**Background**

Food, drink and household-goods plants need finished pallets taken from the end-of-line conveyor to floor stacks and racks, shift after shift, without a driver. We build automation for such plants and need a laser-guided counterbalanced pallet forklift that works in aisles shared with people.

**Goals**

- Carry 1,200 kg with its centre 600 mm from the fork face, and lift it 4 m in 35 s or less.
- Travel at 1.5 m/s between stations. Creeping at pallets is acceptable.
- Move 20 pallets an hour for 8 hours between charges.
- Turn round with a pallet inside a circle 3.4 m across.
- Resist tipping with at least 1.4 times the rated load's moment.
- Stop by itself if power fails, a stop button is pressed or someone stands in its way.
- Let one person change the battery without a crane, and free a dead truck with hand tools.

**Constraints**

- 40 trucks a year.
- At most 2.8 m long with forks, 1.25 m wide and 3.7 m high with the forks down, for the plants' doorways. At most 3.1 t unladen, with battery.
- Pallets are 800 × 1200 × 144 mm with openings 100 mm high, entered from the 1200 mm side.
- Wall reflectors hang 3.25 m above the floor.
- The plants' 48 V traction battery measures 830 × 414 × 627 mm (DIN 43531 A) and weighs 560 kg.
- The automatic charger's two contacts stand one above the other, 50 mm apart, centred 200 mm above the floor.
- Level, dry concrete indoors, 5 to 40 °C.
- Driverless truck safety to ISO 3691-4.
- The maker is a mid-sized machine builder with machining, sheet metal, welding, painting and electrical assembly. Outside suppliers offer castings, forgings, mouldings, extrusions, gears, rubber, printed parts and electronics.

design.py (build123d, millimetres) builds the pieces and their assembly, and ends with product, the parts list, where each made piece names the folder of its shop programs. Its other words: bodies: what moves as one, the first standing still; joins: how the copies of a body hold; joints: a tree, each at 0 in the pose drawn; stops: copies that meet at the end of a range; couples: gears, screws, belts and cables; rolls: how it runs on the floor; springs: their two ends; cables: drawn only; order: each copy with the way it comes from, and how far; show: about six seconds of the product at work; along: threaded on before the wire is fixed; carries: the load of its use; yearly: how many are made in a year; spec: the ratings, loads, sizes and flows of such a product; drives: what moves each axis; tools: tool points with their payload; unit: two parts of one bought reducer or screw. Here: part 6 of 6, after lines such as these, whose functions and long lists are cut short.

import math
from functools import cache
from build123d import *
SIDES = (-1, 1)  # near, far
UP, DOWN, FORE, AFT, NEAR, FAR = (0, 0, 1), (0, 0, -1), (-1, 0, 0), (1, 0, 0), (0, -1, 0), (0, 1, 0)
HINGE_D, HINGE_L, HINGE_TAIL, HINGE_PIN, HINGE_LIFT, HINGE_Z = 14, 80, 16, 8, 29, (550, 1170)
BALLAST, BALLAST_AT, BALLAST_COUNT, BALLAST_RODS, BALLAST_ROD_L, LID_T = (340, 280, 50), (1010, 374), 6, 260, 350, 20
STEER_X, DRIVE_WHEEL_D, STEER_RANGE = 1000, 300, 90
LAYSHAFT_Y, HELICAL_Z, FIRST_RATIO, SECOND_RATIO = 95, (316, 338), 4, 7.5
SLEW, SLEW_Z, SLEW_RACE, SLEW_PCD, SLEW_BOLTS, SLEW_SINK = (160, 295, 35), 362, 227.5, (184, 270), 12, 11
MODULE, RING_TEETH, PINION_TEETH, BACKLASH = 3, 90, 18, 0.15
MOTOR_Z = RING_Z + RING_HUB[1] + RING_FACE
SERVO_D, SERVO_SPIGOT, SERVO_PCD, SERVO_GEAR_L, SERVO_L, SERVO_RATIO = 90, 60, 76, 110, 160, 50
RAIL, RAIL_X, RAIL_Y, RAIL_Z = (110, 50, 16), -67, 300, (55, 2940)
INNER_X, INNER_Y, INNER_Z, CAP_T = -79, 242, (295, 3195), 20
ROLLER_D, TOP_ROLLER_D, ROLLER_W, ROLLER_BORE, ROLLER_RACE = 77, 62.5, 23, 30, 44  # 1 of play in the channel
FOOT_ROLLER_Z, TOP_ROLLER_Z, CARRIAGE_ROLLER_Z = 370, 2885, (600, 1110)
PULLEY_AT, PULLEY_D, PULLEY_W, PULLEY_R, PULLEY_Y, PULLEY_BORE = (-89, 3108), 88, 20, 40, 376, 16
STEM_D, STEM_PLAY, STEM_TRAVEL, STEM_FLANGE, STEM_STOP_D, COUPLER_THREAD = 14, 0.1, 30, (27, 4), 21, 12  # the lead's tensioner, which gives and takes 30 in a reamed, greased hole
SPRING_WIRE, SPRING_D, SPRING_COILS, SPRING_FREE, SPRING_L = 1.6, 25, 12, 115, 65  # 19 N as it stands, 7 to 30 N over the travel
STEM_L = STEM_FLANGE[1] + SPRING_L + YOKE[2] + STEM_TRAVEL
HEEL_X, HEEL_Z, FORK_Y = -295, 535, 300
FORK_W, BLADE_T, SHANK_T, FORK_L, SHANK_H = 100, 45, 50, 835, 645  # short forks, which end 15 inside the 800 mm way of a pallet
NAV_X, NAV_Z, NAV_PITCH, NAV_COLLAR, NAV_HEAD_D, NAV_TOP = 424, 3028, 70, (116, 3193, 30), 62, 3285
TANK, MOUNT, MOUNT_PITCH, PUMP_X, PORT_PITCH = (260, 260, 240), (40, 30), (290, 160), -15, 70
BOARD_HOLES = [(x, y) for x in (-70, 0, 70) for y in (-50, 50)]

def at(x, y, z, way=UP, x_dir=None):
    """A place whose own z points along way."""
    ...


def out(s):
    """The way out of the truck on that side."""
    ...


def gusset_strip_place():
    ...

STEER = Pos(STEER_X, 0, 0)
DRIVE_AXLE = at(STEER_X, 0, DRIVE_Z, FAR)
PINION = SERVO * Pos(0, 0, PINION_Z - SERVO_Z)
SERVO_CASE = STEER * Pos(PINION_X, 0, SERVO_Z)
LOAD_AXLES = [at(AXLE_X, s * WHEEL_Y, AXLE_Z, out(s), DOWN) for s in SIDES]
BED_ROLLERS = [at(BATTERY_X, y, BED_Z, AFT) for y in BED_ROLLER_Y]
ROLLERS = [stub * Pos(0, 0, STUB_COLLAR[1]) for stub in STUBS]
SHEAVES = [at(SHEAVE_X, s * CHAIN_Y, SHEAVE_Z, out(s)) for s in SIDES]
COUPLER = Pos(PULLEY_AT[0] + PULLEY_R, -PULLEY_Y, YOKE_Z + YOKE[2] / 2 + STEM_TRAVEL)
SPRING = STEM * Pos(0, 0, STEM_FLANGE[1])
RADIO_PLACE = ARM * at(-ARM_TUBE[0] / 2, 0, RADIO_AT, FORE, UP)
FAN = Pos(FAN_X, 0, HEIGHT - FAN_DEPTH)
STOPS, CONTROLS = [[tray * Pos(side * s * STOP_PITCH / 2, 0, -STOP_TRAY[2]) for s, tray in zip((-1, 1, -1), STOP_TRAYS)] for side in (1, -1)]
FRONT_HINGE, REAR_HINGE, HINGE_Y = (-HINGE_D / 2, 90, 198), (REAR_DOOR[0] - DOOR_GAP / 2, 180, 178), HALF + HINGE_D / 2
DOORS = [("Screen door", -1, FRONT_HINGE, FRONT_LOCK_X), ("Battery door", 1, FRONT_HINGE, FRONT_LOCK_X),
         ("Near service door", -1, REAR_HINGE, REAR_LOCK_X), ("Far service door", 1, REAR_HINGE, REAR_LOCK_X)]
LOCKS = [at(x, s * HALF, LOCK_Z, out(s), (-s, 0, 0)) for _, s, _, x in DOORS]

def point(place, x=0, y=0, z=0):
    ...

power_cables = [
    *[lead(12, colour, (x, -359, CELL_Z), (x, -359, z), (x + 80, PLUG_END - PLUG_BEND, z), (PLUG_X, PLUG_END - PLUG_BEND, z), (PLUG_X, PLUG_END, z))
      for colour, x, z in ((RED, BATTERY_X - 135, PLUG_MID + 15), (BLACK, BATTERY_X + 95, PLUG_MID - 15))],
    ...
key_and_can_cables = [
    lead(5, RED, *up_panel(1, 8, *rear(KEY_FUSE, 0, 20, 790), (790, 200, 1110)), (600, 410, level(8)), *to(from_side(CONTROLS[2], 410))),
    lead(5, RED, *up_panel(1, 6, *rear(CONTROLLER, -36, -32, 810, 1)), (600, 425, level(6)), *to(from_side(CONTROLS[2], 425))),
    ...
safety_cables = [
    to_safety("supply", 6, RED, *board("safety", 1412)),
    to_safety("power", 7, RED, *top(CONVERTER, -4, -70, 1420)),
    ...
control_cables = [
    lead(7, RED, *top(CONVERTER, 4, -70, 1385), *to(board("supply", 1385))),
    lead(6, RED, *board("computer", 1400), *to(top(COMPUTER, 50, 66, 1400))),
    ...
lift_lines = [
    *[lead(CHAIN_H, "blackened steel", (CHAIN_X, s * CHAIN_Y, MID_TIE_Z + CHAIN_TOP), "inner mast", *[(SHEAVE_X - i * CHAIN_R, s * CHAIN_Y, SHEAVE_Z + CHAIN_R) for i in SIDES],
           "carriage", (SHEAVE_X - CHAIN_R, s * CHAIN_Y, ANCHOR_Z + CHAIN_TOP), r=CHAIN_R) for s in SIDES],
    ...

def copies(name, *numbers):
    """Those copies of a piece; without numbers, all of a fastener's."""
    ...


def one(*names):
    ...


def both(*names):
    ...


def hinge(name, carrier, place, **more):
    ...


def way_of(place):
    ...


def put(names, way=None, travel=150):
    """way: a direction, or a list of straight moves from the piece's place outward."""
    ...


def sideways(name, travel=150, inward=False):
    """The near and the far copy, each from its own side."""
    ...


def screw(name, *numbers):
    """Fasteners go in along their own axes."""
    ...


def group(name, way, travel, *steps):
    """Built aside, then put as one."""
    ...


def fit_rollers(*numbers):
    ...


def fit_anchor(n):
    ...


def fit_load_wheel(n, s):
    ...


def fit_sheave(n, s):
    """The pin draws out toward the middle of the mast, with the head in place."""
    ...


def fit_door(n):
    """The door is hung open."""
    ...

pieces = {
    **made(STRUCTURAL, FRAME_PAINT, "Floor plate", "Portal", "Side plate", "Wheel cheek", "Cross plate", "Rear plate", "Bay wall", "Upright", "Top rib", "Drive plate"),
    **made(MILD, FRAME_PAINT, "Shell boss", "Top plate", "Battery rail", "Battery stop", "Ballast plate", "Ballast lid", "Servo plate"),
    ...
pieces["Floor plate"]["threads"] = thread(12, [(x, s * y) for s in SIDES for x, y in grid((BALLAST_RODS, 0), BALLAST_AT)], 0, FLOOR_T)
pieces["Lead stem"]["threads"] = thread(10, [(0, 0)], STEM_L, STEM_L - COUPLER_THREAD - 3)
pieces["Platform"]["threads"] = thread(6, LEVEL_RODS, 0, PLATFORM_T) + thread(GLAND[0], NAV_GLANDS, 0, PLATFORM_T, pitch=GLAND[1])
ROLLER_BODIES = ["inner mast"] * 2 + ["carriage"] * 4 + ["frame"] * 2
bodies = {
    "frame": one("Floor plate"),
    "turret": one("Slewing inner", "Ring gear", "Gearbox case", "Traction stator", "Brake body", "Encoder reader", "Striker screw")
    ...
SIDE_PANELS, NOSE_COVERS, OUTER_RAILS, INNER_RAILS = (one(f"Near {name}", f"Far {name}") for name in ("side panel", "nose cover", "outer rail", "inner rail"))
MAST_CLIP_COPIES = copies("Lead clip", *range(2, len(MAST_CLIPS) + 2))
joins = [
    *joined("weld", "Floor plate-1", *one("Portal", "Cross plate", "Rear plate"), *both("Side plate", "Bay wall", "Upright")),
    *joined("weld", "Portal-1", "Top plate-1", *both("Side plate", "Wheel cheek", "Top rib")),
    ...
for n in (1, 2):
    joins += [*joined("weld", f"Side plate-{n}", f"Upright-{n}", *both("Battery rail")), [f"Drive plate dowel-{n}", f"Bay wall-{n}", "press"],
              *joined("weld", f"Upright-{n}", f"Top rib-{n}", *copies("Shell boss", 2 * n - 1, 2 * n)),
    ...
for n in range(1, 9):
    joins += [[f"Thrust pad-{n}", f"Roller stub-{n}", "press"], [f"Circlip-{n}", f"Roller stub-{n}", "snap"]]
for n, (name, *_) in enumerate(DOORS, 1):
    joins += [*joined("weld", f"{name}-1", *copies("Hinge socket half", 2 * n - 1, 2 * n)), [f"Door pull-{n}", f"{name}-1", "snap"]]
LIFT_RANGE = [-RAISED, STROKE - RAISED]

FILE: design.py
joints = [
    {**hinge("steer", "frame", STEER * Pos(0, 0, SLEW_Z), range=[-STEER_RANGE, STEER_RANGE]), "moves": "turret"},
    {**hinge("traction", "turret", DRIVE_AXLE), "moves": "drive wheel"},
    {"name": "lift", "type": "slide", "on": "frame", "moves": "inner mast", "at": [RAIL_X, 0, FOOT_ROLLER_Z], "axis": list(UP), "range": LIFT_RANGE},
    {"name": "forks", "type": "slide", "on": "inner mast", "moves": "carriage", "at": [INNER_X, 0, CARRIAGE_ROLLER_Z[0]], "axis": list(UP), "range": LIFT_RANGE},
    hinge("layshaft", "turret", STEER * Pos(0, LAYSHAFT_Y, HELICAL_Z[0])),
    hinge("traction rotor", "turret", STEER * Pos(0, 0, MOTOR_Z)),
    hinge("steering pinion", "frame", SERVO_CASE),
    hinge("steering rotor", "frame", SERVO_CASE * Pos(0, 0, SERVO_GEAR_L)),
    *[hinge(f"load wheel {n}", "frame", at(*axle.position, FAR)) for n, axle in enumerate(LOAD_AXLES, 1)],
    *[hinge(f"battery roller {n}", "frame", place) for n, place in enumerate(BED_ROLLERS, 1)],
    *[hinge(f"roller {n}", carrier, place * Pos(0, 0, ROLLER_W / 2)) for n, (carrier, place) in enumerate(zip(ROLLER_BODIES, ROLLERS), 1)],
    *[hinge(f"sheave {n}", "inner mast", place) for n, place in enumerate(SHEAVES, 1)],
    hinge("lead pulley", "inner mast", at(PULLEY_AT[0], -PULLEY_Y, PULLEY_AT[1], NEAR)),
    {**hinge("tensioner", "frame", COUPLER * Pos(0, 0, -STEM_TRAVEL), range=[-STEM_TRAVEL, STEM_TRAVEL], holds_by="load"), "type": "slide"},
    hinge("fan", "frame", FAN * Pos(0, 0, 14)),
    hinge("scanner head", "frame", Pos(NAV_X, 0, NAV_COLLAR[1] + NAV_COLLAR[2] / 2)),
    *[hinge(name, "frame", at(x, s * HINGE_Y, HINGE_Z[0], (0, 0, s)), range=[0, swing], after={f"lock {n}": 90}, lifts_off=True, holds_by=[f"Lock cam-{n}", f"Door stop-{n}"])
      for n, (name, s, (x, _, swing), _) in enumerate(DOORS, 1)],
    *[{**hinge(f"lock {n}", door[0], place, range=[0, 90], holds_by=[f"Lock cam-{n}", f"Lock barrel-{n}"]), "axis": list(FAR)} for n, (door, place) in enumerate(zip(DOORS, LOCKS), 1)],
    *[{**hinge(f"stop button {n}", "frame", place, range=[-5, 0], holds_by=[f"Stop head-{n}", f"Stop body-{n}"]), "type": "slide"} for n, place in enumerate(STOPS, 1)],
]

order = [step for steps in (
    put("Floor plate-1"), put("Portal-1", FORE), sideways("Side plate"), put(both("Wheel cheek"), FORE, 300), put("Cross plate-1", UP, 300), put("Rear plate-1", AFT),
    put(both("Bay wall"), UP, 400), put(both("Upright"), UP, 400), put(both("Battery rail", "Top rib"), UP), put("Top plate-1", UP),
    put(copies("Shell boss", 1, 2), NEAR, 40), put(copies("Shell boss", 3, 4), FAR, 40), put(both("Shelf grommet"), UP, 20),
    *[fit_load_wheel(n, s) for n, s in enumerate(SIDES, 1)], screw("Axle screw"), put("Static strap-1", AFT, 60), screw("Strap screw"),
    screw("Ballast rod"), *[put(copies("Ballast plate", 2 * i + 1, 2 * i + 2), UP, 400) for i in range(BALLAST_COUNT)], put(both("Ballast lid"), UP), screw("Ballast washer"), screw("Ballast nut"),
    sideways("Skirt rail"), *[put(copies("Skirt screw", 3 * n - 2, 3 * n - 1, 3 * n), [(0, -60 * s, 0), (0, 0, 450)]) for n, s in enumerate(SIDES, 1)],
    *[put([f"Battery roller axle-{n}", f"Battery roller-{n}"], UP) for n in range(1, len(BED_ROLLERS) + 1)],
    *[put(copies("Battery roller screw")[s > 0::2], [(30 * s, 0, 0), (0, 0, 120), (-150 * s, 0, 0), (0, 0, 200)]) for s in SIDES],
    put(copies("Cable ring", 7, 8, 9, 10), AFT, 30), put(copies("Portal ring screw"), AFT, 250),
    group("switchgear", [(60, 0, 0), (0, 0, 900)], 0, put("Electrical plate-1"), put("Panel grommet-1", AFT, 20),
          put(both("Motor controller", "Branch fuse") + copies("Contactor", 1, 2, 3) + copies("Cable ring", *range(1, 7)) + one("Steering controller", "Main fuse", "Key fuse", "Horn"), AFT, 40),
          screw("Controller screw"), screw("Switchgear screw"), put("Battery plug-1", FORE, 40), screw("Plug screw")), screw("Panel screw"),
    screw("Drive plate dowel"),
    group("drive", UP, 1300, put("Drive plate-1"), put(copies("Servo pillar", 1, 2, 3, 4), UP, 40), put(copies("Pillar washer", 1, 2, 3, 4), DOWN, 20), screw("Pillar screw", 1, 2, 3, 4),
          put(one("Slewing outer", "Slewing inner"), DOWN, 60), screw("Slewing screw"), screw("Steering stop screw"),
          put(both("Limit sensor"), UP, 30), screw("Limit sensor screw", 1, 2, 3, 4), put(one("Gearbox case", "Gearbox input", "Gearbox layshaft", "Gearbox output"), DOWN),
          group("ring", UP, 100, put("Ring gear-1"), screw("Striker screw")), screw("Ring gear screw"), put(one("Traction stator", "Traction rotor"), UP, 80), screw("Motor screw"),
          put(one("Brake body", "Brake disc"), UP, 90), screw("Brake screw"), put(one("Encoder ring", "Encoder reader"), UP, 30), screw("Encoder screw"), screw("Encoder set screw"),
          put(one("Drive wheel", "Drive tread"), NEAR), screw("Wheel bolt"),
          group("servo", UP, 400, put("Servo plate-1"), put(one("Steering gearbox", "Steering output", "Steering stator", "Steering rotor"), UP, 80), screw("Servo screw"),
                put("Pinion key-1", way_of(PINION * at(0, 0, 0, AFT)), 12), put("Steering pinion-1", DOWN, 50), put("Pinion washer-1", DOWN, 20), screw("Pinion screw")),
          put(copies("Pillar washer", 5, 6, 7, 8), UP, 20), screw("Pillar screw", 5, 6, 7, 8)),
    screw("Drive plate screw"), put("Loop arm-1", AFT, 40), screw("Loop arm screw"), put("Cable clamp-1", UP, 30), screw("Clamp screw"),
    put(copies("Rubber mount", 1, 2, 3, 4), UP, 40), put("Oil tank-1", UP), screw("Tank screw"), screw("Tank seal"), put("Pump block-1", UP, TANK[2] + 20), put("Pump motor-1", UP, 60), screw("Pump screw"),
    group("shell", UP, 1500, put("Front panel-1"), put("Deck-1", UP), put("Near side panel-1", NEAR), put("Far side panel-1", FAR), put("Rear panel-1", AFT), put(NOSE_COVERS, FORE, 300),
          put(both("Stop tray"), FORE, 80), put(copies("Hood tab", 1, 2, 3, 4), UP, 40), put(copies("Door stop", 1, 3), FAR, 50),
          put(copies("Door stop", 2, 4) + ["Stop tray-3"], NEAR, 80), put(copies("Hinge pin half", 1, 2, 5, 6), NEAR, 30), put(copies("Hinge pin half", 3, 4, 7, 8), FAR, 30), screw("Clinch nut"),
          put(both("Lamp base", "Lamp lens"), UP, 40), screw("Lamp screw"),
          put(both("Stop body", "Stop head") + one("Reset button", "Pendant socket"), AFT, 100), put(["Stop body-3", "Stop head-3", "Key switch-1"], FAR, 100),
          put(copies("Panel nut", 1, 2, 4, 5), FORE, 50), put(copies("Panel nut", 3, 6), NEAR, 50), put("Grommet-1", AFT, 20)),
    screw("Shell screw"), screw("Front panel screw"), put(copies("Hole plug", 1, 2, 3), NEAR, 20), put(copies("Hole plug", 4, 5, 6), FAR, 20),
    put(one("Computer", "Safety controller", "Converter") + copies("Standoff", *range(1, len(BOARD_HOLES) + 1)), UP, 350), screw("Shelf screw"), put("Interface board-1", UP, 350), screw("Board screw"),
    put("Wheel cover-1", AFT, 40), screw("Wheel cover screw"), put("Rear skirt-1", AFT), put(copies("Rear skirt screw"), AFT, 180),
    group("charging plate", FAR, 70, put(["Charge pad-1", *both("Charge contact")]), put(both("Contact lug"), NEAR, 60), put(both("Contact washer"), NEAR, 60), screw("Contact nut")),
    screw("Charge pad screw"),
    group("rear scanner", UP, 100, put("Scanner pad-1"), put(one("Rear scanner optics", "Rear scanner housing"), UP, 30), screw("Rear scanner screw")), screw("Scanner pad screw"),
    group("post", UP, 400, put("Post-1"), put("Post nut plate-1", UP, 220), put("Post foot-1", DOWN, 40), put("Scanner arm-1", UP), put("Platform-1", UP), put("Gusset-1", NEAR), put("Gusset-2", FAR),
          put("Gusset strip-1", way_of(gusset_strip_place() * Rot(180, 0, 0)), 30), put("Long grommet-1", FORE, 20), put(both("Cable gland"), UP, 20),
          put(one("Radio", "Aerial") + ["Long grommet-2"], way_of(RADIO_PLACE), 40), screw("Radio screw"), screw("Levelling rod"), screw("Levelling nut"),
          group("navigation", UP, 60, put("Levelling plate-1"), put(one("Navigation scanner", "Navigation head"), UP, 30), screw("Navigation screw")), screw("Levelling lock nut"),
          put("Scanner cover-1", UP, 320), screw("Cover screw"), put("Rubber mount-5", DOWN, 40)), put(copies("Post foot screw"), [(0, 0, -160), (0, -700, 0)]), put("Post grommet-1", AFT, 20),
    put(copies("Mast dowel"), FORE, 40),
    group("mast", FORE, 400, put("Foot tie-1"), put(OUTER_RAILS, FORE), fit_rollers(7, 8), put(one("Body tie", "Top tie") + both("Tie leg"), AFT),
          group("middle tie", AFT, 150, put("Middle tie-1"), sideways("Post guide", 300), put(both("Anchor block"), FORE, 60)), sideways("Ram seat"), sideways("Ram saddle"), fit_anchor(1), fit_anchor(2),
          group("inner mast", DOWN, 3300, put("Near inner rail-1"), put(copies("Inner tie", 1, 2, 3), FAR), put("Far inner rail-1", FAR),
                sideways("Track bar"), put(both("Rail cap"), UP), fit_rollers(1, 2),
                group("carriage", DOWN, 1000, put("Lower bar-1"), put(both("Carriage cheek"), AFT), put(both("Bar tie"), FORE), put("Upper bar-1", FORE), put("Lead arm-1", UP),
                      put(copies("Anchor block", 3, 4), UP, 300), fit_rollers(3, 4, 5, 6), fit_anchor(3), fit_anchor(4), put("Junction box-1", AFT, 50), screw("Junction screw"))),
          *[put([f"Ram barrel-{n}", f"Ram rod-{n}"], [(0, 0, 30), (0, 150 * s, 0)]) for n, s in enumerate(SIDES, 1)], sideways("Ram yoke"), screw("Yoke screw"),
          group("tensioner", DOWN, 60, put("Lead stem-1"), put("Lead spring-1", UP, STEM_L)), put("Lead coupler-1", UP, 35),
          group("head", UP, 300, put("Head plate-1"), put("Head rib-1", UP), put(copies("Sheave lug", 1, 2, 3, 4) + both("Hanger", "Chain keeper"), DOWN), put(both("Ram lug"), DOWN), put("Lead keeper-1", NEAR, 40),
                *[fit_sheave(n, s) for n, s in enumerate(SIDES, 1)], screw("Pin set screw"),
                put("Pulley post-1", NEAR, 40), put("Lead pulley-1", NEAR, 40), put("Pulley washer-1", NEAR, 20), screw("Pulley screw")),
          screw("Head screw"), screw("Ram set screw"), put(["Height sensor-1", *copies("Limit sensor", 3, 4), *MAST_CLIP_COPIES], FORE, 60), screw("Height sensor screw"), screw("Limit sensor screw", 5, 6, 7, 8)),
    screw("Mast bolt"), screw("Post screw"), put(both("Port adaptor"), AFT, 110),
    put("Scanner bracket-1", FORE, 300), screw("Bracket screw"), put(one("Front scanner housing", "Front scanner optics"), UP, 60), screw("Front scanner screw"),
    *[group(f"fork {n}", out(s), 200, put(f"Fork-{n}"), put(f"Tip sensor-{n}", FAR, 40), screw("Tip sensor screw", 2 * n - 1, 2 * n)) for n, s in enumerate(SIDES, 1)], put(both("Fork lock screw"), UP, 55),
    put("Near end plate-1", NEAR), put("Far end plate-1", FAR), screw("End plate screw"), put(one("Pallet sensor", "Lead clip"), NEAR, 30), screw("Pallet sensor screw"),
    put("Cable gland-3", UP, 20), put("Wire end-1", DOWN, 20),
    put(one("Battery tray", "Battery cells"), FAR, 1000), sideways("Battery stop", 200), screw("Battery stop screw", 1, 3),
    *[put(f"Battery stop screw-{2 * n}", [(35, 0, 0), (0, 0, 60), (-150, 0, 0), (0, 200 * s, 0)]) for n, s in enumerate(SIDES, 1)],
    group("hood", AFT, 700, put("Hood rim-1"), put("Hood-1", UP)),
    *[put(copies("Hood screw", 2 * n - 1, 2 * n), [(0, 0, -80), (-80, 0, 0), (0, 200 * s, 0)]) for n, s in enumerate(SIDES, 1)], put("Edge trim-1", UP, 350),
    group("hatch", UP, 80, put("Deck hatch-1"), put("Fan cowl-1", UP, 40), put(one("Fan frame", "Fan rotor"), DOWN, 60), put("Fan guard-1", DOWN, 20), screw("Fan screw")), screw("Hatch screw"),
    *[fit_door(n) for n in range(1, 5)],
) for step in steps]

product = {
    "name": "Laser-guided counterbalanced forklift",
    "yearly": 40,
    "pieces": pieces,
    "bodies": bodies,
    "joins": joins,
    "joints": joints,
    "stops": [*[{"joint": "lift", "at": end, "between": ["Ram rod-1", "Ram barrel-1"]} for end in LIFT_RANGE],
              *[{"joint": "tensioner", "at": s * STEM_TRAVEL, "between": one(part, "Ram yoke")} for s, part in zip(SIDES, ("Lead coupler", "Lead stem"))],
              *[{"joint": door[0], "at": 0, "between": [f"{door[0]}-1", f"Door stop-{n}"]} for n, door in enumerate(DOORS, 1)]],
    "couples": [
        {"follows": "forks", "drive": "lift", "ratio": 1, "cable": True},  # two leaf chains over the head's sheaves
        {"follows": "steering pinion", "drive": "steer", "ratio": -RING_TEETH / PINION_TEETH, "between": ["Steering pinion-1", "Ring gear-1"]},
        {"follows": "steering rotor", "drive": "steering pinion", "ratio": SERVO_RATIO, "between": ["Steering rotor-1", "Steering output-1"], "unit": True},
        {"follows": "layshaft", "drive": "traction", "ratio": SECOND_RATIO, "between": ["Gearbox layshaft-1", "Gearbox output-1"], "unit": True},
        {"follows": "traction rotor", "drive": "layshaft", "ratio": -FIRST_RATIO, "between": ["Gearbox input-1", "Gearbox layshaft-1"], "unit": True},
    ],
    "springs": [{"copy": "Lead spring-1", "from": ["tensioner", list(point(SPRING))], "to": ["frame", list(point(SPRING, 0, 0, SPRING_L))]}],
    "rolls": {"along": list(AFT), "wheels": [["traction", "Drive tread-1"], ["load wheel 1", "Load tread-1"], ["load wheel 2", "Load tread-2"]], "driven_by": "traction"},
    "drives": [
        {"joint": "traction", "by": ["Traction stator-1", "Traction rotor-1"], "rated": 270, "peak": 600, "speed": 575, "brake": True},  # 9.9 N m x 30 x 0.92; 1.5 m/s
        {"joint": "steer", "by": ["Steering stator-1", "Steering rotor-1"], "rated": 340, "peak": 600, "speed": 60, "brake": True},  # 1.6 N m x 50 x 5 x 0.85
        # Both rams lift, and the rating is that of the pair. No brake holds them, but the check valve and the shut holding valve
        {"joint": "lift", "by": ["Ram barrel-1", "Ram rod-1"], "rated": 35000, "peak": 37300, "speed": 66, "brake": True},  # two 40 mm pistons x 155 bar x 0.9, relief 165; 10 L/min
    ],
    "tools": [{"on": "Fork-1", "at": [HEEL_X - SHANK_T - 600, 0, HEEL_Z + BLADE_T], "payload_kg": 1200}],  # both forks carry it
    "carries": [{"on": both("Fork"), "newtons": 11800}],
    # 48 V, 200 A: battery, plug, main fuse, two main contactors in series; 35 mm2.
    #   The charging plate joins behind the fuse through the third contactor, which the safety controller closes only at a standstill at the charger.
    #   Traction motor, 80 A and 180 A peak: near motor controller, three 25 mm2 cores in a loop; one channel of its encoder goes to the same controller.
    #   Pump motor, 85 A and 180 A peak: far motor controller, three 25 mm2 cores; the same controller sets the current of the proportional lowering valve.
    #   Steering motor, 13 A and 30 A peak: 30 A fuse, steering controller, 4 mm2; the same controller reads one channel of its encoder and releases its brake.
    # Key line, 48 V, 10 A fuse: from ahead of the contactors, through the key switch, to the key inputs of the three controllers.
    #   It keeps their logic up, and they precharge from it before the contactors close.
    # 24 V, 20 A: the converter, fed through a 30 A fuse from behind the main one and turned on by the key switch's second contact.
    #   First output, 6 A, through the interface board's 10 A fuse: computer (it feeds the display, the radio, the pendant and the carriage's three sensors),
    #   navigation scanner, safety controller (it feeds the safety scanners and its sensors), and the board's outputs for lamps, fan and horn.
    #   Second output, 6 A: the safety controller's outputs. Each has a lead of its own, is switched in both poles, read back, and clamped by a varistor:
    #   three contactors (their mirror contacts come back in the same leads), safe torque off of each controller, traction brake, both wheel brakes, holding valve.
    # The safety controller reads three stop buttons, reset, both scanners, the second channels of the traction and steering encoders, both steering limits,
    # the height sensor, both lift switches and the pressure transducer.
    #   A stop button takes off the torque, drops both contactors, closes the brakes and shuts the holding valve, until the reset button is pressed.
    #   A scanner stops the truck by its motor and brakes, with the contactors in; it goes on 2 s after the field is clear.
    #   Speed, direction, steering angle and height choose the scanners' fields. It holds 0.3 m/s with the mast up, in a pivot turn and at a pallet.
    #   Lifting ends at the upper switch and over 155 bar; lowering ends under 15 bar, where the forks have come to rest and the chains go slack.
    #   The rated load stands at 118 bar and rises at 135, the 110% test load at 145. A pallet that stands at over 130 bar, just clear of its seat, is set down again.
    # Brakes: 720 N m at the drive wheel and 80 at each load wheel. All three close together, as they do when the 24 V fails.
    #   Laden, on friction 0.6, they stop it at 16% of g body first, the way it travels, and at 8% forks first, where it is held to 0.3 m/s.
    #   With 1200 kg at 4 m it would tip at 6.1% of g. The wheel brakes give 3.6%, and the drive wheel's share fades with its load, so the tail stays down.
    #   A dead truck is freed by the traction brake's lever and the two release screws of each wheel brake.
    # CAN runs from the computer through the three controllers, RS-485 to the interface board, Ethernet to the safety controller.
    "cables": power_cables + key_and_can_cables + safety_cables + control_cables + lift_lines,
    "order": order,
    "show": [
        {"move": {"traction": -300, "scanner head": 720, "fan": 1440}, "seconds": 1.2},
        {"move": {"lift": 1000, "scanner head": 1440}, "seconds": 1.6},
        {"light": True, "seconds": 0.3},
        {"move": {"traction": 0, "lift": -150, "scanner head": 2160}, "seconds": 1.7},
        {"move": {"steer": 60, "lift": 0}, "seconds": 0.7},
        {"move": {"steer": -45}, "seconds": 0.7},
        {"move": {"steer": 0}, "seconds": 0.4},
    ],
    "spec": {"grams": 2400000, "size": [2480, 1130, 3295], "volts": 48, "watts": 6800, "run_hours": 8,
             "loads": [{"on": f"Fork-{n}", "newtons": 5900, "way": list(DOWN), "at": [HEEL_X - SHANK_T - 600, s * FORK_Y, HEEL_Z + BLADE_T]} for n, s in enumerate(SIDES, 1)]},
}
